I'd like us to make a hand-cranked drum grater that clamps to the edge of a kitchen table. It's for people who bake or cook for a family and get through a lot of shelled nuts, hard cheese, chocolate and dry bread. I'm planning on 50,000 a year, and it mustn't cost us more than €9 packed.

Tabletops run from 10 to 25 mm thick, often with a frame starting 40 mm in from the edge. A 70 mm high dish has to go under the outlet. One filling should be at least 100 ml, to the brim. Hard cheese drags on the drum with about 70 N when you press it with 50 N, and turning should then take no more than 35 N at the handle. Fingers must stay off the teeth while you press. In a bad moment expect 5 N m on the crank, a hand's 100 N across the handle and 150 N leaned on the food, and it mustn't tip off the table. Keep it under 800 g, and under 240 mm long along the drum so it fits the shelf box. The cutting part has to come out for washing without tools, and everything the food touches must meet the EU food-contact rules (1935/2004). Some people will keep it in a pantry at 5 °C.

We're an ordinary housewares firm: moulding, presses, machining, welding, die casting, tube and wire bending and a paint line in house. Outside we have the usual suppliers for plating, rubber, forgings, extrusions, springs, glass, turned wood and fasteners.

## Design

## What the hands do to it

I start with a 70 mm drum and a 94 mm crank.

- **Effort.** The teeth stand 1.1 mm high, so 70 N of drag needs 70 × 36.1 / 94 = 27 N. Bearing friction adds about 3.5 N (334 N on the bushes × 0.2 × 5 / 94). Together that is about 30 N, and up to 33 N at the crank angle where the hand's own push loads the bushes most.
- **Worst cutting load.** 5 N m at 35 mm is about 140 N sideways. With 150 N pressed down, the drum sees about 205 N.
- **Tipping.** The worst case is 100 N up at the grip, 100 mm behind the toes, with 150 N on the food 31 mm in front of them. The clamp pad sits 14.3 mm behind the toes, so it must hold (10.0 + 4.65) N m / 0.0143 m = 1,020 N.

## Layout

| Choice | Taken | Alternative | Why it loses |
|---|---|---|---|
| Drum | 70 mm | 90 mm | 70 × 46.1 / 94 + 3.5 = 38 N at the grip |
| Drive | Crank straight on the drum | Gear pair | The calculated 33 N is under 35 N without gears, which add cost |
| Drum support | One bearing behind, mouth open | A second bearing at the mouth | Its spokes would cross the outlet |
| Bearing length | 35 mm | 65 mm | Overall length goes from 210 to just over 240 mm |
| Body | Sheet barrel on a cast stand | One casting | The hopper needs a slide in the die; a 3 mm aluminium wall outweighs 0.8 mm steel by 29% |
| Clamp handle | Loop 38 mm wide | 60 mm cross bar | It would swing 45 mm in from the table's edge and hit the frame |

## A drum that tightens as it works

The shaft screws into a hub in the drum with a right-hand M8 thread, so clockwise cranking keeps it tight. To wash the drum, hold its mouth, which stands 8 mm out of the barrel, and crank backward.

A 90° cone stops the thread. The 9.9 mm journal enters a 10.05 mm pilot bore just before the thread starts, and pilot and cone locate the overhung drum. If the thread's 6.47 mm core took all 5 N m, it would see 5,000 / 53.2 = 94 MPa of torsion. The journal bends under 205 N × 36 mm, which over 95.3 mm³ is 77 MPa.

The shell is 0.4 mm stainless with 195 hooded teeth in 23 staggered rows. Each tooth has a 4 × 2.5 mm hole in front of its lip, so chips fall into the drum and leave by the clear bore. A coned end plate reaches over the bearing, which shortens the overhang.

The teeth clear the barrel by 1.1 mm, or 1.0 mm at the hopper's weld spots. Bearing play takes about 0.2 mm of that at the last teeth.

## Bushes that stay put at 5 °C

Two flanged acetal bushes run dry. From 20 to 5 °C, acetal of 12 mm shrinks about 0.016 mm more than its aluminium seat, so I ream the seat to 11.97 mm. Because the cone stops the thread, the shaft's collar and the drum hub keep 0.5 mm of end float and never pinch the bushes.

## Feeding without fingers

The hopper is 64.4 × 44.4 mm inside and holds about 120 ml. The pusher's rim lands on its edge and stops the face 1.5 mm above the teeth. Left as cut, the hopper's rim would hold only thin paint and could cut a hand that fills it, so the die coins both its edges to a 0.3 mm radius. The other cut edges are broken before coating. Six projection welds carry the food's push into the barrel. An 8 mm key under the crimp passes its torque to the stand.

## Holding on to the table

Two rubber-soled feet and one pad grip the top. At 2 N m on the loop and a friction of 0.15, the M8 screw gives 2,000 / (0.20 + 0.63 + 0.46) = 1,550 N. The screw stands 15.1 mm in from the table's edge, which keeps the jaw short. A lever through an open loop could crack the jaw, so a 2 mm steel web is welded in and shuts it. The weld also fills the 4 mm gap between the rod's end and its first bend, which would still take a thin screwdriver.

## Pieces at 50,000 a year

This volume pays for hard tools.

| Piece | Material | Process | What it asks of the shape |
|---|---|---|---|
| Stand | A380 aluminium | Die cast, machined, powder coated | Every cast face draws along the drum's axis |
| Barrel | DC01 steel, 0.8 mm | Blank, roll, weld, hem, crimp, coat | Rounded window, seam underneath |
| Hopper | DC01 steel, 0.8 mm | Progressive die, weld, coat | Flat tabs, small bend radii, rim coined round |
| Rear wall | 5052 aluminium, 0.6 mm | Blank, coat | Flat disc |
| Drum shell | 304 stainless | Progressive die, weld, roll ends | Plain strip between tooth rows |
| End plate | 304, 1.2 mm | Draw, pierce | Generous radii |
| Drum hub | 304 | Cold head, tap | No undercuts |
| Shaft | 430, chromed | Cold head, roll thread and knurl | Steps fall away from the collar |
| Crank arm | A380 | Die cast, drill, coat | Open channel, draft |
| Grip, pusher | PP | Injection mould | Cored, 2 to 2.5 mm walls |
| Grip pin | C10C, zinc plated | Cold head, knurl | Simple steps |
| Clamp screw | C10C, zinc plated | Cut thread, bend, turn | Thread clear of the bends |
| Loop web | S235, 2 mm, zinc plated | Blank, weld into the loop | Flat, straight sides against the rod |
| Pad disc | S235, zinc plated | Stamp | Shallow dish |
| Pad cap, foot covers | EPDM | Compression mould | Only the cap has an undercut, small enough to strip off the core |

I buy the bushes, the grip washer and the 5 mm snap ring that holds the pad disc.

## Putting it together

1. Lay the rear wall on the stand's flange and crimp the barrel over both. It keeps crumbs out of the head.
2. Weld on the hopper, then coat the body.
3. Press in the bushes.
4. Weld the web into the clamp screw's loop and have them plated together. Run the screw up through the jaw; add disc, snap ring and cap. Press on the foot covers.
5. Weld hub, end plate and shell together; roll the shell's rear edge over the plate and curl its mouth.
6. Press the shaft into the arm. Pass the pin through grip and washer, press it into the arm and rivet its tail.
7. Slide in the drum, screw in the shaft and drop in the pusher.

## Check against the brief

| Target | Verdict |
|---|---|
| Tables 10 to 25 mm | Met: 3 to 31 mm |
| Frame 40 mm in | Met: the loop swings 34 mm in, though that leaves fingers only 6 mm beside the frame; whether they can still give the loop 2 N m is to be tried |
| 70 mm dish | Met: 81 mm under the barrel |
| 100 ml filling | Met: about 120 ml |
| 35 N at the handle | Not shown yet: about 30 N, 33 N at the worst crank angle, but the dry bushes' friction of 0.2 is assumed; measure it, and lengthen the crank if it is too high |
| Fingers off the teeth | Met with the pusher in; the open hopper still admits a finger, to teeth 40 mm down. It needs a guard, or the buyer's answer on whether a warning will do |
| 5 N m, 100 N, 150 N | To be tested: the journal (90 MPa with torsion, 430 yields at about 205) and grip pin (100 N × 33 mm / 50.3 mm³ = 66 MPa, C10C yields at about 180) calculate well. The thread's core must be worked out for torsion and pull together; the knurled seats and the hopper's welds need proof |
| No tipping | Missed so far: the clamp gives 1,550 N against 1,020 N, but a hard twist can crack the jaw; slipping to be tested |
| 800 g | Met by estimate: about 690 g, above my 550 g budget; to be weighed |
| 240 mm | Met: 210 mm |
| Washing without tools | To be tested: under ten turns free the drum, but a wet hand must hold its 73 mm mouth against a thread that 5 N m may have tightened |
| Food contact | To be tested: migration from the coating and the plastics and metal release from the drum and shaft, with their suppliers' declarations |
| 5 °C | To be tested on aged bushes: 0.03 mm of added interference covers 0.016 mm of shrinkage, but acetal creeps in a press fit |
| €9 | Not costed; pieces, assembly and packing must be added up before release. Direct drive, a slide-free stand die and coated mild steel instead of stainless for the body serve it |

Trade-offs I accept, except the jaw, which must change before release, and the jammed crank, which is unsolved:

- The jaw has little margin. I estimate 140 to 155 MPa at its root at 2 N m, against a yield of 160, still to be tested. A harder twist can crack it, and then the mill drops off the table under the user's hand. The post must grow thicker and be proved at the hardest twist a bare hand can give. That twist has to be measured, and the thickness worked out together with the leg and feet that the post runs into: the pad passes 0.85 mm in front of it, so it can only grow backward. The model still has the thin post.
- 100 N held square to the arm against a jammed drum is 9.4 N m, beyond the 5 N m I size for. The thread's core could then see 177 MPa of torsion, where soft 430 yields at about 120. The thread must grow, and the journal, bushes and hub with it, unless the buyer says that the crank needn't survive this.
- Barrel and hopper are painted mild steel, to be wiped and dried, not soaked.
- Cranking backward under load unscrews the drum.
- The drive thread is stainless in stainless. The chrome is there against galling, which needs a test.
- The last 1.5 mm of food stays ungrated.
- The stand's die shuts off at only about 1° beside the feet and neck, so flash will grow as it wears.

design.py (build123d, millimetres) builds the pieces and their assembly, and ends with product, the parts list, where each made piece names the folder of its shop programs. Its other words: bodies: what moves as one, the first standing still; joins: how the copies of a body hold; joints: a tree, each at 0 in the pose drawn; holds_by: the pair that keeps a setting, or hand, or load; flexible: thin and springy; stops: copies that meet at the end of a range; order: each copy with the way it comes from, and how far; show: about six seconds of the product at work; stands: false if it is held, hung or bolted down; mounted: what a wall, door or bench holds; set: formed after fitting; comes_out: pulls right out; carries: the load of its use; yearly: how many are made in a year; spec: the ratings, loads, sizes and flows of such a product.

FILE: design.py
"""Hand-cranked drum grater with a table clamp.

The pieces of the mill share one origin: on the drum's axis (x), at the barrel's rear end.
"""
from math import asin, atan, cos, degrees, radians, sin, sqrt, tan

from build123d import *


AXIS_HEIGHT = 205.5
TABLE = -120
M8, M8_PITCH, M8_CORE, M8_BLANK = 8, 1.25, 6.8, 7.1  # the blank is at the pitch diameter of 6g

# Barrel and hopper
SHEET = 0.8
BARREL_R, BARREL_L, BAND_W = 38, 84, 3.5
LIP_R, NOTCH_TOP = 36.6, -30  # the crimped lip, and its notch round the stand's neck
HOPPER_X, HOPPER_L, HOPPER_W, HOPPER_TOP = 44, 66, 46, 76
HOPPER_CORNER, TAB_BEND = 1.2, 0.8  # inside radii
HOPPER_EDGE = 0.3  # the rim is coined round, inside and out
TAB_SLOPE, TAB_W, TAB_TIP_L, TAB_ROOT_L = 42, 7, 50, HOPPER_L - 2 * (HOPPER_CORNER + SHEET)
WELD_PITCH, WELD_D, WELD_H = 15, 2.4, 0.3
TAB_SIN, TAB_COS = sin(radians(TAB_SLOPE)), cos(radians(TAB_SLOPE))
HOPPER_FOOT = (BARREL_R + SHEET + TAB_BEND - (HOPPER_W / 2 + TAB_BEND) * TAB_SIN) / TAB_COS
WELD_DOWN = HOPPER_FOOT * TAB_SIN - (HOPPER_W / 2 + TAB_BEND) * TAB_COS  # where the tab touches the barrel
WELDS = [Rot(X=side * TAB_SLOPE) * Pos(HOPPER_X + k * WELD_PITCH, 0, BARREL_R) for side in (1, -1) for k in (-1, 0, 1)]
CORNER_FOOT = sqrt(BARREL_R**2 - (HOPPER_W / 2 - SHEET) ** 2)
WINDOW_L, WINDOW_W, WINDOW_R = 64, 44, 2
FLANGE_T, WALL_T, STEP_L = 2.8, 0.6, 1.2  # the rear band covers the stand's flange and the rear wall, then steps down
STEP_X = FLANGE_T + WALL_T
REAR_WALL_D, REAR_WALL_HOLE = 75.9, 19.8  # the coat closes its seams

# Pusher
RIM_L, RIM_W, RIM_T = 69, 49, 3
PLUG_L, PLUG_W, PLUG_R, PLUG_WALL, PLUG_DRAFT = 63.6, 43.6, 5, 2, 1
PLUG_FACE_R = 37.6  # stops 1.5 above the teeth

# Stand
WALL, DRAFT = 3, 1
SLOPE = tan(radians(DRAFT))
BACK, TOE, LEG_FRONT = -22, 13, 15
LEG = [  # height, spine, half width at LEG_FRONT, splay of the sides
    (0, BACK, 32, 0.04), (-6, -21.8, 31.5, 0.04), (-13, -21.3, 29.3, 0.04), (-20, -21, 25.4, 0.04),
    (-27, -21, 21, 0.04), (-35, -22, 17.8, 0.04), (-46, -24.2, 16.8, 0.04), (-58, -25.8, 17, 0.04),
    (-73, -26.5, 18.5, 0.05), (-87, -26.4, 22, 0.08), (-98, -26.3, 27, 0.12), (-107, -26.3, 31, 0.15),
    (-113, -26.3, 32.7, 0.16), (TABLE, -26.3, 33.3, 0.16)]
LEG_EDGE = [(0, -31.5), (-5.3, -34.3), (-9, -40.5), (-10.3, -53), (-9.3, -68), (-5.5, -86), (1.5, -98), (11.3, -106.5)]
KNEE_R, EDGE_R = 6, 0.9
KEY_W, DRAIN_W, DRAIN_DEPTH = 8, 2.5, 1
BEARING_D, BEARING_FROM, BEARING_TO, RIB_T, RIB_TOP = 19, -21, 12, 2, -7
SOLE, SOLE_T = -118.2, 5.5
GAP_X, GAP_BACK, GAP_FRONT = -8.5, 16, 23  # where the feet part, and half the room between them
STUDS, STUD_HOLE = [(-8.5, 21.5), (-2, 23)], 4
JAW_BACK, JAW_PARTING, JAW_FRONT, JAW_W, JAW_NOSE_R = -25, -18, -16.4, 32, 11.5
JAW_TOP, JAW_FLOOR, JAW_BOTTOM, JAW_TROUGH_W = -159, -160.5, -167, 21
JAW_ROOT_W, JAW_ROOT_R = 37, 4  # the post widens toward its root, where the clamp strains it most
KEEL_R, KEEL_BOTTOM = 10, -169.6
GROOVES_Y, GROOVES_Z, GROOVES_W, GROOVES_L, GROOVES_DEPTH = 6.5, -136.5, 6.5, 36, 5
JAW_POCKETS = [(-9.5, -162, -17), (0, -164.8, -8), (9.5, -162, -17)]  # y, z, and x of the floor
GUSSET_Y, GUSSET_T, GUSSET_H, GUSSET_FRONT = 9, 3, 40, -10.5

# Bushes: flanged plain bush 10 x 12 x 10
BUSH_BORE, BUSH_D, BUSH_L, BUSH_FLANGE, BUSH_T = 10, 12, 10, 18, 1
BUSH_SEAT = BUSH_D - 0.03  # reamed to 12 P7, so that the acetal stays tight in the cold
END_FLOAT = 0.5

# Drum
DRUM_R = 35
MOUTH_TO, BEAD_R, BEAD_ANGLE = 92, 1, 305
DRUM_T, PLATE_T, PLATE_BACK, PLATE_LAP = 0.4, 1.2, 4.6, 6
DRUM_FROM, SKIRT_R = PLATE_BACK + 3 * PLATE_T, DRUM_R - DRUM_T - 0.05
ROLL_R, ROLL_ANGLE = 4, 45
TOOTH_L, TOOTH_W, TOOTH_H = 5, 2, 1.1
CHIP_L, CHIP_W, CHIP_R = 4, 2.5, 1.5  # the hole before each tooth
TOOTH_ROWS, TEETH_A_ROW, TOOTH_PITCH = 24, 9, 6.8
ROW_ANGLE = 360 / TOOTH_ROWS
TEETH = [(HOPPER_X + TOOTH_PITCH * (k - (count - 1) / 2), row * ROW_ANGLE)
         for row in range(1 - TOOTH_ROWS // 2, TOOTH_ROWS // 2)  # the seam takes the last row's place
         for count in [TEETH_A_ROW - row % 2] for k in range(count)]
CHIP_HOLE = [(CHIP_L / 2, -TOOTH_W / 2), (-CHIP_L / 2, -TOOTH_W / 2), *[(x, -TOOTH_W / 2 - CHIP_W, CHIP_R) for x in (-CHIP_L / 2, CHIP_L / 2)]]
CONE_SMALL, CONE_LARGE = 12.5, 29
HUB_D, HUB_FLANGE, HUB_FLANGE_T, HUB_L = 14, 22, 2.8, 22
PILOT_D, PILOT_L, RELIEF_D, RELIEF_L, LEAD_IN = 10.05, 10, 8.2, 3, 1
PLATE_HOLE, HUB_FACE = HUB_D + 0.1, BEARING_TO + BUSH_T + END_FLOAT / 2
PLATE_FACE, HUB_SEAT, HUB_END = HUB_FACE + HUB_FLANGE_T, HUB_FACE + PILOT_L, HUB_FACE + HUB_L

# Shaft and crank
COLLAR_D, COLLAR_T = 12.5, 1.3
JOURNAL_D, SEAT_D, SEAT_DEPTH, SEAT_TIGHT = 9.9, 10, 12, 0.08
THREAD_FROM = HUB_SEAT + (PILOT_D - M8_BLANK) / 2 + M8_PITCH
COLLAR_FACE = BEARING_FROM - BUSH_T - END_FLOAT / 2
CRANK_R, BOSS_R, BOSS_FACE, BOSS_L = 94, 11, -24.6, 18
EYE_R, EYE_FACE, EYE_L, ARM_WALL = 7.3, -44, 9.5, 2.5
ARM_OUTER = [(-40.8, -6), (-41.8, -12), (-44.2, -19), (-48.7, -33), (-52.5, -54), (-53.8, -75), (EYE_FACE - EYE_L, EYE_R - CRANK_R)]
ARM_INNER = [(BOSS_FACE, -7), (-29.6, -20), (-36.4, -33), (-42.3, -54), (EYE_FACE, EYE_R - CRANK_R)]

# Grip, from its small end
GRIP_L, GRIP_SMALL, GRIP_LARGE = 63, 15.5, 23
GRIP_WALL, GRIP_SEAT, GRIP_RIB, GRIP_BORE, GRIP_FLOAT = 2.5, 32, 1.3, 8.25, 0.5
PIN_D, PIN_HEAD_D, PIN_HEAD_T, PIN_SEAT, TAIL_D = 8, 12, 2.5, 6.5, 6
RIVET_D, RIVET_H, EYE_SEAT, EYE_HOLE = 8, 1.2, 7.9, 6.2
WASHER = (8.3, 12, 1.5)

# Clamp, from the screw's shoulder
SCREW_X, SCREW_TOP, SCREW_THREAD_L = -1.3, -136, 38.4
LOOP_SLOPE, LOOP_R, LOOP_BASE, LOOP_DROP, LOOP_GAP = 35, 8, 14, 65.5, 7.2
TIP_D, TIP_L, SCREW_CHAMFER = 5, 4.7, 0.5
RING_Z, RING_WIRE, RING_GAP, GROOVE_D, GROOVE_R = 3.2, 0.8, 30, 4.2, 0.5  # snap ring DIN 7993 A5 and its groove
DISC_D, DISC_T, DISC_DISH, DISC_FLAT, DISC_HOLE = 25, 2.5, 3, 10.5, 5.4
CAP_D, CAP_DROP = 28.5, 0.5
CAP_T, CAP_LIP = 2, 1.2
LOOP_CORNER = LOOP_BASE / 2 + LOOP_R / tan(radians(LOOP_SLOPE / 2))
LOOP_APEX = LOOP_DROP - LOOP_CORNER * tan(radians(LOOP_SLOPE))
WEB_T, WEB_R, WEB_BASE = 2, 5, M8 / 2 - LOOP_DROP  # the web touches the loop's straight runs and clears its bends
WEB_CORNER = LOOP_CORNER - M8 / 2 / tan(radians(LOOP_SLOPE / 2))

# Foot covers
COVER_EDGE, COVER_LIP = 1.2, 3
STUD_D, STUD_L = 4.4, 4

ON_FLOOR = (Align.CENTER, Align.CENTER, Align.MIN)


def rounded(*points):
    """A polygon; a third number rounds that corner."""
    with BuildSketch() as shape:
        Polygon(*[p[:2] for p in points], align=None)
        for u, v, r in (p for p in points if len(p) == 3):
            fillet(shape.vertices().sort_by_distance((u, v, 0))[0], r)
    return shape.sketch


def turned(*points):
    """The solid that a profile of (x, radius) sweeps about the x axis."""
    with BuildPart() as solid:
        with BuildSketch():
            add(rounded(*points))
        revolve(axis=Axis.X)
    return solid.part


def cone(radius, at, draft):
    """A long cone about the x axis that has this radius at x = at, and opens toward +x by the draft."""
    return turned((-30, 0), *[(x, radius + (x - at) * tan(radians(draft))) for x in (-30, 20)], (20, 0))


def rim(part, way):
    """The edges round the faces that look this way along x."""
    edges = [e for f in part.faces() if way * f.normal_at().X > 0.5 for e in f.edges()]
    return [e for e in edges if edges.count(e) == 1]


def leg_section(z, spine, half, splay, inset=0):
    """The stand's U-shaped section at one height."""
    spine, half = spine + inset, half - inset
    depth = LEG_FRONT - spine
    with BuildSketch(Plane.XY.offset(z)) as section:
        with BuildLine():
            for y in (half, -half):
                Bezier((spine, 0), (spine, 0.8 * y), (spine + 0.08 * depth, y * (1 - 0.92 * depth * splay / half)), (LEG_FRONT, y))
            Line((LEG_FRONT, half), (LEG_FRONT, -half))
        make_face()
    return section.sketch.face()


def leg_body(inset=0):
    """Dome and leg as one solid: their outside, or with an inset their room."""
    sections = [leg_section(*row, inset) for row in LEG]
    with BuildPart() as body:
        loft(sections)
        revolve(sections[0].split(Plane.XZ.reverse()), Axis.X, 180)
    return body.part


def above(level):
    """All that lies above an underside, which is drafted both ways from the die's parting."""
    with BuildPart() as block:
        with BuildSketch(Plane.XZ):
            Polygon(*[(x, level + abs(x - JAW_PARTING) * SLOPE) for x in (-40, JAW_PARTING, 30)], (30, 60), (-40, 60), align=None)
        extrude(amount=50, both=True)
    return block.part


def before_leg():
    """All that lies in front of the dome and of the leg's curved edge."""
    with BuildPart() as block:
        with BuildSketch(Plane.XZ.offset(-70)) as side:
            with BuildLine():
                Spline(*LEG_EDGE)
                Polyline(LEG_EDGE[-1], (TOE, TABLE), (60, TABLE), (60, 70), (LEG_EDGE[0][0], 70), LEG_EDGE[0])
            make_face()
            fillet(side.vertices().sort_by_distance((*LEG_EDGE[-1], 0))[0], KNEE_R)
        extrude(amount=140)
    return block.part


def foot_gap(inset=0):
    """The room between the feet, in plan."""
    side = [(GAP_X + inset, GAP_BACK - inset, 2), (LEG_FRONT, GAP_FRONT - inset)]
    return rounded(*side, *[(x, -y, *r) for x, y, *r in side[::-1]])


def jaw_pockets():  # they core out the jaw's corner from behind
    return [Pos(0, y, z) * turned((JAW_BACK - 1, 0), (JAW_BACK - 1, 2.6), (end, 2.1, 1.5), (end, 0)) for y, z, end in JAW_POCKETS]


def jaw():
    """The clamp's L: a post, and a ribbed arm that carries the screw."""
    nose, top = SCREW_X + JAW_NOSE_R, SOLE + 2
    bottom, crest, tip = (nose, JAW_BOTTOM + (nose - JAW_BACK) * SLOPE), (SCREW_X - 8, JAW_TOP - 7 * SLOPE), (nose, JAW_FLOOR - 1)
    with BuildPart() as hook:
        with BuildSketch(Plane.XZ):
            with BuildLine():
                FilletPolyline(crest, (JAW_FRONT, JAW_TOP), (JAW_FRONT, top), radius=4)
                FilletPolyline((JAW_BACK, top), (JAW_BACK, JAW_BOTTOM), bottom, radius=JAW_PARTING - JAW_BACK)
                Line((JAW_FRONT, top), (JAW_BACK, top))
                Line(bottom, tip)
                Bezier(tip, (SCREW_X + 1, JAW_FLOOR - 0.5), (SCREW_X - 2, JAW_TOP - 14 * SLOPE), crest)
            make_face()
        extrude(amount=JAW_W, both=True)
        for level, width in ((JAW_BOTTOM - 1, JAW_W), (top + 1, JAW_ROOT_W)):
            with BuildSketch(Plane.XY.offset(level)):
                with BuildLine():
                    side = Spline((JAW_BACK - 1, width / 2 - 0.6), (JAW_PARTING, width / 2), (SCREW_X, JAW_NOSE_R), (nose - 1, 0),
                                  tangents=[(1, 0.1), (1, 0), (1, -0.55), (0, -1)])
                    Line((JAW_BACK - 1, 0), side @ 0)
                    mirror(about=Plane.XZ)
                make_face()
        loft(mode=Mode.INTERSECT)
        under = [e for e in hook.edges() if e.bounding_box().min.Z < JAW_BOTTOM + 1 and e.bounding_box().size.X > 1]
        behind = [e for e in hook.edges() if abs(e.center().X - JAW_BACK) < 0.01 and e.bounding_box().size.Z > 1]
        fillet(under + behind, 3)
        inside = [e for e in hook.edges() if abs(e.center().Y) > 1 and e.center().X > JAW_FRONT - 0.1]
        fillet([e for e in inside if e.bounding_box().max.Z > JAW_FLOOR - 0.9 and e.center().Z < top - 1], 2)
        with BuildPart(mode=Mode.SUBTRACT) as trough:
            with BuildSketch(Plane.YZ.offset(JAW_FRONT + 0.5)):
                with Locations((0, JAW_FLOOR + 10)):
                    Rectangle(JAW_TROUGH_W, 20)
            extrude(amount=30, taper=-DRAFT)
            fillet(trough.edges(), 5)
        with BuildPart():  # the keel
            add(Pos(Z=JAW_FLOOR) * turned((JAW_BACK + 1, 0), (JAW_BACK + 1, KEEL_R + 6 * SLOPE, 6), (nose - 3.5, KEEL_R - 25 * SLOPE, 4), (nose - 3.5, 0)))
            split(bisect_by=Plane.XY.offset(JAW_FLOOR - 2), keep=Keep.BOTTOM)
            add(above(KEEL_BOTTOM), mode=Mode.INTERSECT)
        add(jaw_pockets(), mode=Mode.SUBTRACT)
        with BuildPart(mode=Mode.SUBTRACT) as grooves:  # they core the post from behind, and leave its stretched face whole
            with BuildSketch(Plane.YZ.offset(JAW_BACK)):
                with Locations((GROOVES_Y, GROOVES_Z), (-GROOVES_Y, GROOVES_Z)):
                    SlotOverall(GROOVES_L, GROOVES_W, rotation=90)
            extrude(amount=GROOVES_DEPTH, taper=4 * DRAFT)
            fillet(grooves.edges().group_by(Axis.X)[-1], 1.2)
    return hook.part


def key_plan(play=0):
    """The key under the flange that takes the cutting torque from the barrel, in plan."""
    tip, root = KEY_W / 2 + play, KEY_W / 2 + play + 2 * SLOPE * (FLANGE_T - BACK)
    return [(BACK, -root), (FLANGE_T, -tip, 0.4), (FLANGE_T, tip, 0.4), (BACK, root)]


def stand_casting():
    """The stand as it leaves the die, which opens along the drum's axis."""
    room = leg_body(WALL)
    with BuildPart() as stand:
        add(leg_body())
        add(turned((FLANGE_T - 1, 0), (FLANGE_T - 1, BARREL_R + 1), (20, BARREL_R + 1), (20, 0)), mode=Mode.SUBTRACT)
        add(turned((SHEET, 0), (SHEET, BARREL_R + 2), (FLANGE_T, BARREL_R + 2),
                   (FLANGE_T, BEARING_D), (BEARING_TO, BEARING_D), (BEARING_TO, 0)))
        with BuildPart(mode=Mode.SUBTRACT) as channel:  # a web under the flange lowers the neck's arch so that the die draws
            add(room)
            split(bisect_by=Plane((JAW_FRONT, 0, SOLE + SOLE_T), z_dir=(1.5 * SLOPE, 0, 1)))
            fillet([e for e in channel.edges().filter_by_position(Axis.Z, TABLE, SOLE + SOLE_T + 1) if e.geom_type != GeomType.LINE], 1.2)
            add(before_leg())
            add(cone(BARREL_R, SHEET, -DRAFT), mode=Mode.SUBTRACT)
        fillet([e for f in stand.faces().filter_by(GeomType.EXTRUSION) for e in f.edges() if e.length > 30], EDGE_R)
        fillet([e for e in stand.edges() if abs(e.bounding_box().max.X - SHEET) < 0.01 and e.bounding_box().size.X < 0.01 and e.geom_type != GeomType.CIRCLE], 1.5)
        with BuildPart(mode=Mode.SUBTRACT) as hollow:  # the head's hollow, with the bearing hub and four ribs
            add(room)
            add(cone(BARREL_R - WALL, SHEET, 2 * DRAFT), mode=Mode.INTERSECT)
            with BuildSketch(Plane.YZ.offset(BEARING_TO)):
                Circle(BEARING_D / 2)
            extrude(amount=BACK - BEARING_TO, taper=-2 * DRAFT, mode=Mode.SUBTRACT)
            with BuildSketch(Plane.YZ.offset(RIB_TOP)):
                for angle in (45, -45):
                    Rectangle(2 * BARREL_R, RIB_T, rotation=angle)
            extrude(amount=BACK - RIB_TOP, taper=-2 * DRAFT, mode=Mode.SUBTRACT)
            fillet([e for e in hollow.edges(Select.NEW) if e.center().X < RIB_TOP - 0.1], EDGE_R)
        with BuildPart():  # the key
            add(turned((BACK + 1.5, BARREL_R - 1), (BACK + 1.5, BARREL_R + 1.4), (STEP_X, BARREL_R + SHEET), (STEP_X, BARREL_R - 1)))
            with BuildSketch():
                add(rounded(*key_plan()))
            extrude(amount=-2 * BARREL_R, mode=Mode.INTERSECT)
        with BuildSketch(Plane.YZ.offset(FLANGE_T)):  # a groove behind the rear wall drains and vents the head
            with Locations((0, -BARREL_R)):
                Rectangle(DRAIN_W, 3 * WALL)
        extrude(amount=-DRAIN_DEPTH, taper=10, mode=Mode.SUBTRACT)
        add(above(SOLE), mode=Mode.INTERSECT)
        with BuildSketch(Plane.XY.offset(TABLE)):
            add(foot_gap())
        extrude(amount=SOLE + SOLE_T + 0.5 - TABLE, mode=Mode.SUBTRACT)
        with BuildPart():  # two gussets lead the jaw's moment into the leg
            with BuildSketch(Plane.YZ.offset(GUSSET_FRONT)):
                with Locations((0, SOLE + 2 + GUSSET_H / 2)), GridLocations(2 * GUSSET_Y, 0, 2, 1):
                    Rectangle(GUSSET_T, GUSSET_H)
            extrude(amount=-18, taper=-2 * DRAFT)
            split(bisect_by=Plane((GUSSET_FRONT, 0, SOLE + GUSSET_H / 3), z_dir=(-2, 0, -1)))
            add(leg_body(1), mode=Mode.INTERSECT)
        add(jaw())
        fillet([e for e in stand.edges(Select.NEW) if abs(e.center().Z - SOLE) < 0.3 and e.bounding_box().size.Z < 0.5], JAW_ROOT_R)
        with BuildSketch(Plane.YZ.offset(BEARING_FROM)):  # seat of the outer bush's flange
            Circle(BUSH_FLANGE / 2 + 0.25)
        extrude(amount=-3, mode=Mode.SUBTRACT)
    return stand.part


def make_stand():
    with BuildPart() as stand:
        add(stand_casting())
        with Locations(Plane.YZ):
            Hole(BUSH_SEAT / 2, 30)
        with Locations((SCREW_X, 0, JAW_FLOOR)):
            Hole(M8 / 2, KEEL_R + 1)
        with Locations(*[(x, side * y, SOLE) for x, y in STUDS for side in (1, -1)]):
            Cylinder(STUD_HOLE / 2, 2 * SOLE_T + 1, mode=Mode.SUBTRACT)
    return stand.part


def barrel_step(out, play=0):
    """The tube's inside, or with out = SHEET its outside, from the rear band down to the barrel."""
    x = STEP_X + out / 4
    return [(x, BARREL_R + out + play, 1.4 + out), (x + STEP_L, BARREL_R - SHEET + out, 2.2 - out)]


def barrel_tube(start, end, play=0):
    """The rolled tube with its window. Its rear band has play on the flange and the key, until the crimp closes it and turns the lip."""
    seat, band = BARREL_R + play, BARREL_R + play + SHEET
    rear = [(start, band), (start, seat)] if play else [(start, band, 2 * SHEET - 0.3), (start, LIP_R), (start + SHEET, LIP_R), (start + SHEET, seat)]
    with BuildPart() as tube:
        add(turned(*rear, *barrel_step(0, play), (end, BARREL_R - SHEET), (end, BARREL_R), *barrel_step(SHEET, play)[::-1]))
        with BuildSketch():
            with Locations((HOPPER_X, 0)):
                RectangleRounded(WINDOW_L, WINDOW_W, WINDOW_R)
        extrude(amount=2 * BARREL_R, mode=Mode.SUBTRACT)
        with BuildSketch():
            add(rounded(*key_plan(play)))
        extrude(amount=-2 * BARREL_R, mode=Mode.SUBTRACT)
        with BuildSketch(Plane.XZ):
            with Locations((SHEET - 10, NOTCH_TOP - 10)):
                RectangleRounded(20, 20, SHEET)
        extrude(amount=BARREL_R, both=True, mode=Mode.SUBTRACT)
    return tube.part

def make_barrel():
    # Butt welded underneath. The rear lip is crimped behind the flange, the mouth is hemmed outward
    band, fold = BARREL_R + SHEET, BARREL_L - SHEET
    with BuildPart() as barrel:
        add(barrel_tube(0, fold))
        add(turned((fold, BARREL_R - SHEET), (BARREL_L, BARREL_R - SHEET, 0.75), (BARREL_L, band, 0.75),
                   (BARREL_L - BAND_W, band), (BARREL_L - BAND_W, BARREL_R), (fold, BARREL_R)))
        with Locations(WELDS):  # the hopper's dimples sink in as they are welded, and draw its tabs down
            Cone(WELD_D / 2, WELD_D / 2 + 2 * WELD_H, 2 * WELD_H, mode=Mode.SUBTRACT)
            with Locations((0, 0, -SHEET)):
                Cone(WELD_D, WELD_D + WELD_H, 2 * WELD_H / 3)
    return barrel.part


def make_rear_wall():  # shuts the head's hollow off from the food, clamped between the flange and the barrel's step
    with BuildPart() as wall:
        with BuildSketch(Plane.YZ.offset(FLANGE_T)):
            Circle(REAR_WALL_D / 2)
            Circle(REAR_WALL_HOLE / 2, mode=Mode.SUBTRACT)
        extrude(amount=WALL_T)
    return wall.part

def make_hopper():
    # Folded, with three weld dimples in each tab. End walls, corners and tabs all lie on the barrel
    bend = Vector(HOPPER_X, -HOPPER_W / 2 - TAB_BEND, HOPPER_FOOT)
    out = Vector(0, -TAB_SIN, TAB_COS)
    tab = Plane(bend - out * (TAB_BEND + SHEET), x_dir=(-1, 0, 0), z_dir=out)
    with BuildPart() as hopper:
        with BuildSketch(Plane.XY.offset(CORNER_FOOT)):
            with Locations((HOPPER_X, 0)):
                RectangleRounded(HOPPER_L, HOPPER_W, HOPPER_CORNER + SHEET)
                RectangleRounded(HOPPER_L - 2 * SHEET, HOPPER_W - 2 * SHEET, HOPPER_CORNER, mode=Mode.SUBTRACT)
        extrude(amount=HOPPER_TOP - CORNER_FOOT)
        fillet(hopper.edges().group_by(Axis.Z)[-1], HOPPER_EDGE)
        with Locations((HOPPER_X, 0, 0)):
            Cylinder(BARREL_R, BARREL_L, rotation=(0, 90, 0), mode=Mode.SUBTRACT)
            Box(TAB_ROOT_L, 2 * HOPPER_W, 2 * HOPPER_FOOT, mode=Mode.SUBTRACT)
        with BuildPart():  # the tabs
            with BuildSketch(Plane.XY.offset(HOPPER_FOOT)):
                with Locations((HOPPER_X, (SHEET - HOPPER_W) / 2)):
                    Rectangle(TAB_ROOT_L, SHEET)
            revolve(axis=Axis(bend, (-1, 0, 0)), revolution_arc=90 - TAB_SLOPE)
            with BuildSketch(tab):
                add(rounded((-TAB_ROOT_L / 2, 0), (TAB_ROOT_L / 2, 0), (TAB_TIP_L / 2, TAB_W, 1), (-TAB_TIP_L / 2, TAB_W, 1)))
            extrude(amount=SHEET)
            mirror(about=Plane.XZ)
        for level, mode in ((0, Mode.ADD), (SHEET, Mode.SUBTRACT)):
            with Locations(WELDS), Locations((0, 0, level - WELD_H / 2)):
                Cone(WELD_D / 2, WELD_D / 2 + WELD_H, WELD_H, mode=mode)
    return hopper.part


def make_pusher():
    with BuildPart() as pusher:
        with BuildSketch(Plane.XY.offset(HOPPER_TOP)):
            RectangleRounded(RIM_L, RIM_W, 3.5)
        extrude(amount=RIM_T)
        fillet(pusher.edges().filter_by(Plane.XY), 1.3)
        with BuildSketch(Plane.XY.offset(HOPPER_TOP)):
            RectangleRounded(PLUG_L, PLUG_W, PLUG_R)
        extrude(amount=-50, taper=PLUG_DRAFT)
        Cylinder(PLUG_FACE_R, 2 * PLUG_L, rotation=(0, 90, 0), mode=Mode.SUBTRACT)
        with BuildPart(mode=Mode.SUBTRACT) as hollow:
            with BuildSketch(Plane.XY.offset(HOPPER_TOP + RIM_T)):
                RectangleRounded(PLUG_L - 2 * PLUG_WALL, PLUG_W - 2 * PLUG_WALL, PLUG_R - PLUG_WALL)
            extrude(amount=-50, taper=PLUG_DRAFT)
            Cylinder(PLUG_FACE_R + PLUG_WALL, 2 * PLUG_L, rotation=(0, 90, 0), mode=Mode.SUBTRACT)
            fillet(hollow.faces().filter_by(GeomType.CYLINDER).sort_by(SortBy.AREA)[-1].edges(), 1)
        fillet(pusher.faces().sort_by(Axis.Z)[-1].inner_wires()[0].edges(), 0.8)
    return pusher.part


def drum_tube(start, end):
    """Butt welded. Each tooth is a hood that opens the way the drum turns; its lip, a 61 degree wedge, stands over the hole that takes the chip."""
    sunk = 0.15
    length, width = TOOTH_L + 2 * sunk, TOOTH_W * (1 + sunk / TOOTH_H)
    with BuildPart() as hood:
        with Locations((0, (width - TOOTH_W) / 2, (TOOTH_H - sunk) / 2)):
            Wedge(length, TOOTH_H + sunk, width, TOOTH_H + sunk, width, length - TOOTH_H - sunk, width, rotation=(90, 0, 0))
    with BuildPart() as throat:
        with BuildSketch():
            add(rounded(*CHIP_HOLE))
        extrude(amount=TOOTH_H, both=True)
        add(hood.part)
    with BuildPart() as tube:
        with BuildSketch(Plane.YZ.offset(start)):
            Circle(DRUM_R)
            Circle(DRUM_R - DRUM_T, mode=Mode.SUBTRACT)
        extrude(amount=end - start)
        for radius, tooth, mode in ((DRUM_R, hood, Mode.ADD), (DRUM_R - DRUM_T, throat, Mode.SUBTRACT)):
            with Locations([Rot(X=angle) * Pos(x, 0, radius) for x, angle in TEETH]):
                add(tooth.part, mode=mode)
    return tube.part


def make_drum_shell():
    bead = ((MOUTH_TO - BEAD_R, DRUM_R - DRUM_T + BEAD_R), BEAD_R, -90, BEAD_ANGLE)
    lip = ((DRUM_FROM, DRUM_R - ROLL_R), ROLL_R, 90, ROLL_ANGLE)
    with BuildPart() as shell:
        add(drum_tube(DRUM_FROM, MOUTH_TO - BEAD_R))
        with BuildSketch():
            for centre, radius, start, angle in (bead, lip):
                with BuildLine():
                    outer, inner = [CenterArc(centre, r, start, angle) for r in (radius, radius - DRUM_T)]
                    Line(outer @ 0, inner @ 0)
                    Line(outer @ 1, inner @ 1)
                make_face()
        revolve(axis=Axis.X)
    return shell.part


def plate_line(inset, end=DRUM_FROM + PLATE_LAP):
    """The end plate's outside, or with an inset its inside, from the axis to the skirt's edge."""
    shift = inset * tan(atan((PLATE_FACE - PLATE_BACK) / (CONE_LARGE - CONE_SMALL)) / 2)
    return [(PLATE_FACE + inset, 0), (PLATE_FACE + inset, CONE_SMALL + shift, 4 + inset), (PLATE_BACK + inset, CONE_LARGE + shift, 5 - inset),
            (PLATE_BACK + inset, SKIRT_R - inset, 3 * PLATE_T - inset), (end, SKIRT_R - inset)]


def make_end_plate():  # a cone over the bearing, stiff enough for the overhung drum
    with BuildPart() as plate:
        add(turned(*plate_line(0), *plate_line(PLATE_T)[::-1]))
        with Locations(Plane.YZ):
            Hole(PLATE_HOLE / 2, 20)
    return plate.part


def hub_profile(bore=M8):
    """From the thread's inner end: a relief for the shaft's run-out, a 90 degree seat, the pilot bore and its lead-in, then the outside."""
    pilot, relief, land = PILOT_D / 2, RELIEF_D / 2, HUB_SEAT + RELIEF_L
    return [(land + relief - bore / 2, bore / 2), (land, relief), (HUB_SEAT + pilot - relief, relief), (HUB_SEAT, pilot),
            (HUB_FACE + LEAD_IN, pilot), (HUB_FACE, pilot + LEAD_IN), (HUB_FACE, HUB_FLANGE / 2, 0.5), (PLATE_FACE, HUB_FLANGE / 2, 0.3),
            (PLATE_FACE, HUB_D / 2, 0.1), (HUB_END, HUB_D / 2, 0.5), (HUB_END, bore / 2)]


def make_drum_hub():  # the journal enters the pilot bore and centres the drum before the M8 thread starts
    with BuildPart() as hub:
        add(turned(*hub_profile()))
    return hub.part


def shaft_profile(thread=M8):
    """Knurled seat, thrust collar, journal, the cone that seats in the drum's hub, and the pointed thread."""
    seat, back = (SEAT_D + SEAT_TIGHT) / 2, BOSS_FACE - SEAT_DEPTH + 0.7
    runout = [(THREAD_FROM, M8_BLANK / 2), (THREAD_FROM, thread / 2)] if thread > M8_BLANK else []
    point = M8 / 2 - LEAD_IN
    return [(back, 0), (back, seat - 0.5), (back + 1, seat), (COLLAR_FACE - COLLAR_T, seat),
            (COLLAR_FACE - COLLAR_T, COLLAR_D / 2, 0.3), (COLLAR_FACE, COLLAR_D / 2, 0.3), (COLLAR_FACE, JOURNAL_D / 2, 0.2),
            (HUB_SEAT + (PILOT_D - JOURNAL_D) / 2, JOURNAL_D / 2, 0.3), (THREAD_FROM - M8_PITCH, M8_BLANK / 2, 0.8),
            *runout, (HUB_END - thread / 2 + point, thread / 2), (HUB_END, point), (HUB_END, 0)]


def make_shaft():
    with BuildPart() as shaft:
        add(turned(*shaft_profile()))
    return shaft.part


def before_arm(curve, shift=0):
    """All that lies on the stand's side of one of the arm's two curves."""
    with BuildPart() as block:
        with BuildSketch(Plane.XZ.offset(-40)):
            with BuildLine():
                top, foot = curve[0], curve[-1]
                Spline(*curve, tangents=[(0, -1), (0, -1)])
                Polyline(foot, (foot[0], -CRANK_R - 40), (10, -CRANK_R - 40), (10, 40), (top[0], 40), top)
            make_face()
        extrude(amount=80)
    return block.part.moved(Pos(X=shift))


def crank_casting():
    """A channel that opens toward the stand, with a boss at each end."""
    end = BOSS_FACE - BOSS_L
    with BuildPart() as crank:
        with BuildSketch(Plane.YZ.offset(BOSS_FACE + 1)):
            with BuildLine():
                boss = CenterArc((0, 0), BOSS_R, 90, -90 - degrees(asin((BOSS_R - EYE_R) / CRANK_R)))
                side = Line(boss @ 1, Vector(0, -CRANK_R) + (boss @ 1) * (EYE_R / BOSS_R))
                TangentArc(side @ 1, (0, -CRANK_R - EYE_R), tangent=side % 1)
                mirror(about=Plane.YZ)
            make_face()
        extrude(amount=-32, taper=DRAFT)
        add(before_arm(ARM_OUTER), mode=Mode.INTERSECT)
        fillet(rim(crank, -1), 1.8)
        add(before_arm(ARM_INNER), mode=Mode.SUBTRACT)
        fillet(rim(crank, 1), EDGE_R)
        with BuildPart(mode=Mode.SUBTRACT) as pocket:
            with BuildSketch(Plane.YZ.offset(BOSS_FACE)) as mouth:
                top, foot = BOSS_R - ARM_WALL - 0.3, EYE_R - ARM_WALL + 0.2
                add(rounded((top, 0), (-top, 0), (-foot, EYE_R - CRANK_R - 0.7, 3), (foot, EYE_R - CRANK_R - 0.7, 3)))
                Circle(SEAT_D / 2 + ARM_WALL + 1.3, mode=Mode.SUBTRACT)
                fillet(mouth.vertices().group_by(Axis.Y)[-1], 2)
            extrude(amount=-32, taper=2.5 * DRAFT)
            add(before_arm(ARM_OUTER, ARM_WALL + 0.3), mode=Mode.INTERSECT)
            fillet(rim(pocket, -1), EDGE_R)
        add(turned((end + 4, 0), (end + 4, BOSS_R - 1), (end + 2, BOSS_R - 2), (end, 3.5, 12), (end, 0)))
    return crank.part


def make_crank_arm():
    with BuildPart() as crank:
        add(crank_casting())
        bottom = BOSS_FACE - SEAT_DEPTH
        add(turned((BOSS_FACE, 0), (BOSS_FACE, SEAT_D / 2), (bottom, SEAT_D / 2), (bottom - 0.3 * SEAT_D, 0)), mode=Mode.SUBTRACT)
        with Locations(Plane.YZ * Pos(0, -CRANK_R, EYE_FACE)):
            Hole(EYE_HOLE / 2, EYE_L + 1)
        mouth, floor = EYE_FACE - EYE_L - 1, EYE_FACE - EYE_L + PIN_SEAT
        with Locations((0, 0, -CRANK_R)):  # the grip pin's seat
            add(turned((mouth, 0), (mouth, EYE_SEAT / 2), (floor, EYE_SEAT / 2), (floor + 0.3 * EYE_SEAT, 0)), mode=Mode.SUBTRACT)
    return crank.part


def grip_room():
    # The grip's hollow, open at the large end; four ribs guide the pin and seat its head
    taper = (GRIP_LARGE - GRIP_SMALL) / 2 / GRIP_L
    with BuildPart() as room:
        add(turned((3, 0), (3, GRIP_SMALL / 2 - GRIP_WALL + 3 * taper, 0.6), (GRIP_L + 1, GRIP_LARGE / 2 - GRIP_WALL + taper), (GRIP_L + 1, 0)))
        with BuildSketch(Plane.YZ.offset(GRIP_SEAT)):
            for angle in (0, 90):
                Rectangle(GRIP_LARGE, GRIP_RIB, rotation=angle)
        extrude(amount=-GRIP_SEAT, taper=-0.5, mode=Mode.SUBTRACT)
        fillet([e for e in room.edges(Select.NEW) if e.bounding_box().size.X > 10], 0.5)
        add(turned((-1, 0), (-1, GRIP_BORE / 2), (GRIP_SEAT + 1, GRIP_BORE / 2 + 0.3), (GRIP_SEAT + 1, 0)))
    return room.part


def make_grip():
    with BuildPart() as grip:
        add(turned((0, 0), (0, GRIP_SMALL / 2, 2), (GRIP_L, GRIP_LARGE / 2, 2.1), (GRIP_L, 0)))
        add(grip_room(), mode=Mode.SUBTRACT)
    return grip.part


def pin_profile(*tail):
    """A shoulder rivet, with x = 0 at the grip's washer. Its full shank goes knurled into the arm, so that the tail carries no bending."""
    head, shoulder = GRIP_SEAT + GRIP_FLOAT, -WASHER[2] - PIN_SEAT
    return [*tail, (shoulder - 0.3 * (PIN_D - TAIL_D), TAIL_D / 2, 0.2), (shoulder, PIN_D / 2), (head, PIN_D / 2, 0.2),
            (head, PIN_HEAD_D / 2, 0.3), (head + PIN_HEAD_T, PIN_HEAD_D / 2, 1), (head + PIN_HEAD_T, 0)]


def make_grip_pin():
    face = -WASHER[2] - EYE_L
    with BuildPart() as pin:
        add(turned(*pin_profile((face - RIVET_H, 0), (face - RIVET_H, RIVET_D / 2, 1), (face, RIVET_D / 2), (face, TAIL_D / 2))))
    return pin.part


def make_grip_washer():
    with BuildPart() as washer:
        Cylinder(WASHER[1] / 2, WASHER[2], align=ON_FLOOR)
        Hole(WASHER[0] / 2)
    return washer.part


def make_bush():
    with BuildPart() as bush:
        with Locations((0, 0, BUSH_T - BUSH_L)):
            Cylinder(BUSH_D / 2, BUSH_L, align=ON_FLOOR)
        chamfer(bush.edges().sort_by(Axis.Z)[0], 0.45)
        Cylinder(BUSH_FLANGE / 2, BUSH_T, align=ON_FLOOR)
        Hole(BUSH_BORE / 2)
        chamfer(bush.edges().group_by(Axis.Z)[-1].sort_by(SortBy.RADIUS)[0], 0.3)
    return bush.part


def make_clamp_screw():
    """M8 rod with a triangular loop, and a grooved spigot for the pad above its shoulder."""
    end = (-LOOP_GAP * cos(radians(LOOP_SLOPE)), -LOOP_APEX - LOOP_GAP * sin(radians(LOOP_SLOPE)))
    with BuildPart() as screw:
        with BuildLine(Plane.YZ):
            FilletPolyline((0, 0), (0, -LOOP_APEX), (LOOP_CORNER, -LOOP_DROP), (-LOOP_CORNER, -LOOP_DROP), end, radius=LOOP_R)
        with BuildSketch():
            Circle(M8 / 2)
        sweep()
        chamfer(screw.edges().sort_by(Axis.Z)[-1], SCREW_CHAMFER)
        Cylinder(TIP_D / 2, TIP_L, align=ON_FLOOR)
        chamfer(screw.edges().sort_by(Axis.Z)[-1], SCREW_CHAMFER)
        with Locations((0, 0, RING_Z)):
            Torus(GROOVE_D / 2 + GROOVE_R, GROOVE_R, mode=Mode.SUBTRACT)
    return screw.part


def make_loop_web():  # shuts the loop, so that no lever goes through it
    top = WEB_BASE + WEB_CORNER * tan(radians(LOOP_SLOPE))
    with BuildPart() as web:
        with BuildSketch(Plane.YZ):
            add(rounded((-WEB_CORNER, WEB_BASE, WEB_R), (WEB_CORNER, WEB_BASE, WEB_R), (0, top, 1)))
        extrude(amount=WEB_T / 2, both=True)
    return web.part


def make_pad_ring():  # keeps the pad disc on the spigot, free to turn
    with BuildPart() as ring:
        Torus(TIP_D / 2, RING_WIRE / 2, major_angle=360 - RING_GAP)
    return ring.part


def make_pad_disc():
    flat, rim = DISC_FLAT / 2, DISC_D / 2
    under = [(DISC_HOLE / 2, 0), (flat, 0), (flat + DISC_DISH, DISC_DISH), (rim, DISC_DISH)]
    with BuildPart() as disc:
        with BuildSketch(Plane.XZ):
            Polygon(*under, *[(r, z + DISC_T) for r, z in under[::-1]], align=None)
        revolve()
    return disc.part


def make_pad_cap():
    seat, rim, top = DISC_DISH + DISC_T, DISC_D / 2, DISC_DISH + DISC_T + CAP_T
    with BuildPart() as cap:
        with BuildSketch(Plane.XZ):
            add(rounded((0, top), (CAP_D / 2, top, 1), (CAP_D / 2, -CAP_DROP, 2.2), (rim - CAP_LIP + 0.4, -CAP_DROP),
                        (rim - CAP_LIP, DISC_DISH, 0.4), (rim, DISC_DISH), (rim, seat), (0, seat)))
        revolve()
    return cap.part


def make_foot_cover_far():
    """A sole with a lip at the heel and one inside the foot."""
    with BuildPart() as cover:
        add(extrude(leg_section(*LEG[-1], -COVER_EDGE), SOLE + COVER_LIP - TABLE, dir=(0, 0, 1), mode=Mode.PRIVATE))
        with BuildSketch(Plane.XY.offset(TABLE)):
            heel, post, instep = JAW_ROOT_W / 2 + JAW_ROOT_R + 0.2, JAW_FRONT + JAW_ROOT_R + 0.2, GAP_BACK - 1
            add(rounded((-40, JAW_W / 2), (post, JAW_W / 2), (post, 40), (-40, 40)))
            add(leg_section(0, *LEG[-1][1:]), mode=Mode.SUBTRACT)
            add(rounded((-40, heel), (post, heel, 3), (post, instep, 0.8), (TOE, instep), (TOE, 40), (-40, 40)))
            add(foot_gap(1.5), mode=Mode.SUBTRACT)
        extrude(amount=10, mode=Mode.INTERSECT)
        with BuildPart(mode=Mode.SUBTRACT):
            with BuildSketch(Plane.XY.offset(TABLE)):
                add(leg_section(0, *LEG[-1][1:]))
                add(rounded((JAW_FRONT - 5, 0), (20, 0), (20, 40), (JAW_FRONT - 5, 40)))
                with BuildSketch(mode=Mode.SUBTRACT):
                    add(foot_gap())
                    Rectangle(11, 80, mode=Mode.INTERSECT)
            extrude(amount=10)
            with BuildSketch(Plane.XZ):  # the heel's lip fades into the sole
                Polygon((JAW_FRONT - 5, SOLE + 0.1), (JAW_FRONT - 5, SOLE + 2 * COVER_LIP), (JAW_BACK - 4, SOLE + 2 * COVER_LIP), align=None)
            extrude(amount=-40)
            add(above(SOLE), mode=Mode.INTERSECT)
        with Locations(*[(x, y, TABLE) for x, y in STUDS]):  # short plugs, squeezed into the foot's holes
            Cylinder(STUD_D / 2, SOLE + STUD_L - TABLE, align=ON_FLOOR)
        chamfer(cover.edges().group_by(Axis.Z)[-1], 1.2, 0.6)
    return cover.part


def make_foot_cover_near():
    return mirror(make_foot_cover_far(), Plane.XZ)


MILL = Pos(Z=AXIS_HEIGHT)
HANDLE = MILL * Pos(EYE_FACE - EYE_L - WASHER[2], 0, -CRANK_R) * Rot(Z=180)
CLAMP = MILL * Pos(SCREW_X, 0, SCREW_TOP)

if __name__ == "__main__":
    bush = make_bush()
    assembly = Compound(children=[
        MILL * make_stand(),  # Stand-1
        MILL * make_rear_wall(),  # Rear wall-1
        MILL * make_barrel(),  # Barrel-1
        MILL * make_hopper(),  # Hopper-1
        MILL * Pos(X=HOPPER_X) * make_pusher(),  # Pusher-1
        MILL * Pos(X=BEARING_FROM) * Rot(Y=-90) * bush,  # Bush-1
        MILL * Pos(X=BEARING_TO) * Rot(Y=90) * bush,  # Bush-2
        MILL * make_drum_shell(),  # Drum shell-1
        MILL * make_end_plate(),  # End plate-1
        MILL * make_drum_hub(),  # Drum hub-1
        MILL * make_shaft(),  # Shaft-1
        MILL * make_crank_arm(),  # Crank arm-1
        HANDLE * Rot(Y=-90) * make_grip_washer(),  # Grip washer-1
        HANDLE * make_grip_pin(),  # Grip pin-1
        HANDLE * Pos(X=GRIP_FLOAT / 2) * make_grip(),  # Grip-1
        CLAMP * make_clamp_screw(),  # Clamp screw-1
        CLAMP * make_loop_web(),  # Loop web-1
        CLAMP * make_pad_disc(),  # Pad disc-1
        CLAMP * Pos(Z=RING_Z) * make_pad_ring(),  # Pad ring-1
        CLAMP * make_pad_cap(),  # Pad cap-1
        MILL * make_foot_cover_near(),  # Near foot cover-1
        MILL * make_foot_cover_far(),  # Far foot cover-1
    ])

PAINT, RUBBER = "#d3dfe2 paint", "#e4e0d4 rubber"
CRANK_AXIS, CLAMP_AXIS = [0, 0, AXIS_HEIGHT], [SCREW_X, 0, AXIS_HEIGHT + SCREW_TOP]

CLAMP_OPEN = (JAW_TOP - SCREW_TOP + CAP_DROP) * 360 / M8_PITCH
CLAMP_SHUT = (KEEL_BOTTOM - SCREW_TOP + SCREW_THREAD_L + 0.5) * 360 / M8_PITCH
PUSHER_LIFT = HOPPER_TOP - HOPPER_FOOT + 3


def thread(male, start, end):
    return [{"male": male, "d": M8, "pitch": M8_PITCH, "from": start, "to": end}]


product = {
    "name": "Drum grater with table clamp",
    "yearly": 50000,

    "pieces": {
        "Stand": {"folder": "stand", "material": "aluminium A380", "finish": PAINT,
                  "threads": thread(False, [SCREW_X, 0, KEEL_BOTTOM], [SCREW_X, 0, JAW_FLOOR])},
        "Barrel": {"folder": "barrel", "material": "steel DC01", "finish": PAINT, "set": True},
        "Rear wall": {"folder": "rear_wall", "material": "aluminium 5052-H32", "finish": PAINT},
        "Hopper": {"folder": "hopper", "material": "steel DC01", "finish": PAINT},
        "Pusher": {"folder": "pusher", "material": "PP", "finish": "white plastic"},
        "Bush": {"bought": "flanged plain bush 10 x 12 x 10, flange 18, food-grade acetal",
                 "material": "acetal (POM)", "finish": "white plastic", "grams": 0.7},
        "Drum shell": {"folder": "drum_shell", "material": "stainless steel 304", "finish": "polished stainless steel", "set": True},
        "End plate": {"folder": "end_plate", "material": "stainless steel 304", "finish": "stainless steel"},
        "Drum hub": {"folder": "drum_hub", "material": "stainless steel 304", "finish": "stainless steel",
                     "threads": thread(False, [HUB_SEAT + RELIEF_L, 0, 0], [HUB_END, 0, 0])},
        "Shaft": {"folder": "shaft", "material": "stainless steel 430", "finish": "chrome",
                  "threads": thread(True, [THREAD_FROM, 0, 0], [HUB_END, 0, 0])},
        "Crank arm": {"folder": "crank_arm", "material": "aluminium A380", "finish": PAINT},
        "Grip washer": {"bought": "narrow flat washer 8.3 x 12 x 1.5, zinc plated", "material": "mild steel S235", "finish": "zinc steel", "grams": 0.7},
        "Grip pin": {"folder": "grip_pin", "material": "cold-heading steel C10C", "finish": "zinc steel", "set": True},
        "Grip": {"folder": "grip", "material": "PP", "finish": "white plastic"},
        "Clamp screw": {"folder": "clamp_screw", "material": "cold-heading steel C10C", "finish": "zinc steel",
                        "threads": thread(True, [0, 0, 0], [0, 0, -SCREW_THREAD_L])},
        "Loop web": {"folder": "loop_web", "material": "mild steel S235", "finish": "zinc steel"},
        "Pad disc": {"folder": "pad_disc", "material": "mild steel S235", "finish": "zinc steel"},
        "Pad ring": {"bought": "round wire snap ring DIN 7993 A5, on a shaft 5, wire 0.8, stainless",
                     "material": "stainless spring steel 301", "finish": "stainless steel", "grams": 0.06, "flexible": True},
        "Pad cap": {"folder": "pad_cap", "material": "rubber EPDM", "finish": RUBBER},
        "Near foot cover": {"folder": "near_foot_cover", "material": "rubber EPDM", "finish": RUBBER},
        "Far foot cover": {"folder": "far_foot_cover", "material": "rubber EPDM", "finish": RUBBER},
    },
    "bodies": {
        "frame": ["Stand-1"],
        "crank": ["Crank arm-1", "Shaft-1", "Grip pin-1", "Grip washer-1"],
        "drum": ["Drum hub-1", "End plate-1", "Drum shell-1"],
        "grip": ["Grip-1"],
        "pusher": ["Pusher-1"],
        "screw": ["Clamp screw-1", "Loop web-1", "Pad ring-1"],
        "pad": ["Pad disc-1", "Pad cap-1"],
    },
    "joins": [
        ["Hopper-1", "Barrel-1", "weld"],  # six projection welds
        ["Barrel-1", "Stand-1", "crimp"],  # the band is closed on the flange and on the key, which takes the torque
        ["Barrel-1", "Rear wall-1", "crimp"],
        ["Bush-1", "Stand-1", "press"],  # in an undersize seat; collar and hub trap their flanges
        ["Bush-2", "Stand-1", "press"],
        ["Near foot cover-1", "Stand-1", "press"],  # two rubber plugs
        ["Far foot cover-1", "Stand-1", "press"],
        ["Drum hub-1", "End plate-1", "weld"],  # laser welded all round the boss, which seals the lap on the food's side
        ["End plate-1", "Drum shell-1", "weld"],  # roller seam weld round the skirt, ahead of the rolled edge
        ["Shaft-1", "Crank arm-1", "press"],
        ["Grip pin-1", "Crank arm-1", "press"],
        ["Grip pin-1", "Crank arm-1", "stake"],
        ["Loop web-1", "Clamp screw-1", "weld"],  # before plating; the weld also fills the gap at the rod's end
        ["Pad ring-1", "Clamp screw-1", "snap"],
        ["Pad cap-1", "Pad disc-1", "snap"],  # its lip is stretched over the rim
    ],
    "joints": [
        {"name": "crank", "type": "hinge", "on": "frame", "moves": "crank", "at": CRANK_AXIS, "axis": [1, 0, 0], "holds_by": "hand"},
        {"name": "unscrew", "type": "screw", "on": "crank", "moves": "drum", "at": CRANK_AXIS, "axis": [1, 0, 0],  # for washing; grating tightens it
         "pitch": M8_PITCH, "range": [0, (HUB_END - HUB_SEAT) * 360 / M8_PITCH], "comes_out": True},
        {"name": "grip", "type": "hinge", "on": "crank", "moves": "grip", "at": list(HANDLE.position), "axis": [1, 0, 0]},
        {"name": "feed", "type": "slide", "on": "frame", "moves": "pusher", "at": [HOPPER_X, 0, AXIS_HEIGHT + HOPPER_TOP], "axis": [0, 0, 1],
         "range": [0, PUSHER_LIFT], "comes_out": True},
        {"name": "clamp", "type": "screw", "on": "frame", "moves": "screw", "at": CLAMP_AXIS, "axis": [0, 0, 1],
         "pitch": M8_PITCH, "range": [CLAMP_OPEN, CLAMP_SHUT]},
        {"name": "pad", "type": "hinge", "on": "screw", "moves": "pad", "at": CLAMP_AXIS, "axis": [0, 0, 1]},
    ],
    "stops": [
        {"joint": "unscrew", "at": 0, "between": ["Drum hub-1", "Shaft-1"]},
        {"joint": "feed", "at": 0, "between": ["Pusher-1", "Hopper-1"]},
        {"joint": "clamp", "at": CLAMP_OPEN, "between": ["Pad cap-1", "Stand-1"]},
        {"joint": "clamp", "at": CLAMP_SHUT, "between": ["Clamp screw-1", "Stand-1"]},  # the thread runs out; in use the table stops it sooner
    ],
    "order": [
        {"put": ["Stand-1"]},
        {"put": ["Rear wall-1"], "from": [1, 0, 0], "travel": 15},
        {"put": ["Barrel-1"], "from": [1, 0, 0], "travel": 20},
        {"put": ["Hopper-1"], "from": [0, 0, 1], "travel": 20},  # the body is coated after this step
        {"put": ["Bush-1"], "from": [-1, 0, 0], "travel": 20},
        {"put": ["Bush-2"], "from": [1, 0, 0], "travel": 100},
        {"group": "spindle", "steps": [
            {"put": ["Clamp screw-1"]},
            {"put": ["Loop web-1"], "from": [1, 0, 0], "travel": 15}]},
        {"put": ["@spindle"], "from": [0, 0, -1], "travel": 45},  # screwed in
        {"put": ["Pad disc-1"], "path": [[0, 0, 6], [40, 0, 0]]},
        {"put": ["Pad ring-1"], "path": [[0, 0, 4], [40, 0, 0]]},  # pushed over the tip's chamfer by hand
        {"put": ["Pad cap-1"], "path": [[0, 0, 7], [40, 0, 0]]},
        {"put": ["Near foot cover-1", "Far foot cover-1"], "from": [0, 0, -1], "travel": 12},
        {"group": "drum", "steps": [
            {"put": ["End plate-1"]},
            {"put": ["Drum hub-1"], "from": [-1, 0, 0], "travel": 25},
            {"put": ["Drum shell-1"], "from": [1, 0, 0], "travel": 15}]},
        {"put": ["@drum"], "from": [1, 0, 0], "travel": 90},
        {"group": "handle", "steps": [
            {"put": ["Crank arm-1"]},
            {"put": ["Shaft-1"], "from": [1, 0, 0], "travel": 20},
            {"put": ["Grip washer-1"], "from": [-1, 0, 0], "travel": 10},
            {"put": ["Grip-1"], "from": [-1, 0, 0], "travel": 10},
            {"put": ["Grip pin-1"], "from": [-1, 0, 0], "travel": 80}]},
        {"put": ["@handle"], "from": [-1, 0, 0], "travel": 65},  # its last turns screw it into the drum
        {"put": ["Pusher-1"], "from": [0, 0, 1], "travel": 50},
    ],
    "show": [
        {"move": {"clamp": -3600, "pad": 3600}, "seconds": 1},
        {"move": {"feed": 35}, "seconds": 1},
        {"move": {"crank": 1080, "grip": -1080, "feed": 0}, "seconds": 4, "steady": True},
    ],
    "stands": False,
    "mounted": ["Stand-1"],  # the table is gripped between the foot covers and the pad
    "carries": [{"on": ["Pusher-1"], "newtons": 50}],
    "spec": {"grams": 550, "loads": [
        {"joint": "crank", "newton_metres": 5},
        {"on": "Grip-1", "newtons": 100, "way": [0, 1, 0]},  # a hand's full force
        {"on": "Pusher-1", "newtons": 150, "way": [0, 0, -1]},  # a hand leaning on it
        {"on": "Hopper-1", "newtons": 140, "way": [0, -1, 0]},  # the food's push at 5 N m
        {"on": "Drum shell-1", "newtons": 205, "way": [0, 140, -150], "at": [HOPPER_X, 0, AXIS_HEIGHT + DRUM_R]},  # both, through the food
        {"on": "Pad disc-1", "newtons": 1550, "way": [0, 0, -1]}]},  # 2 N m on the loop
}
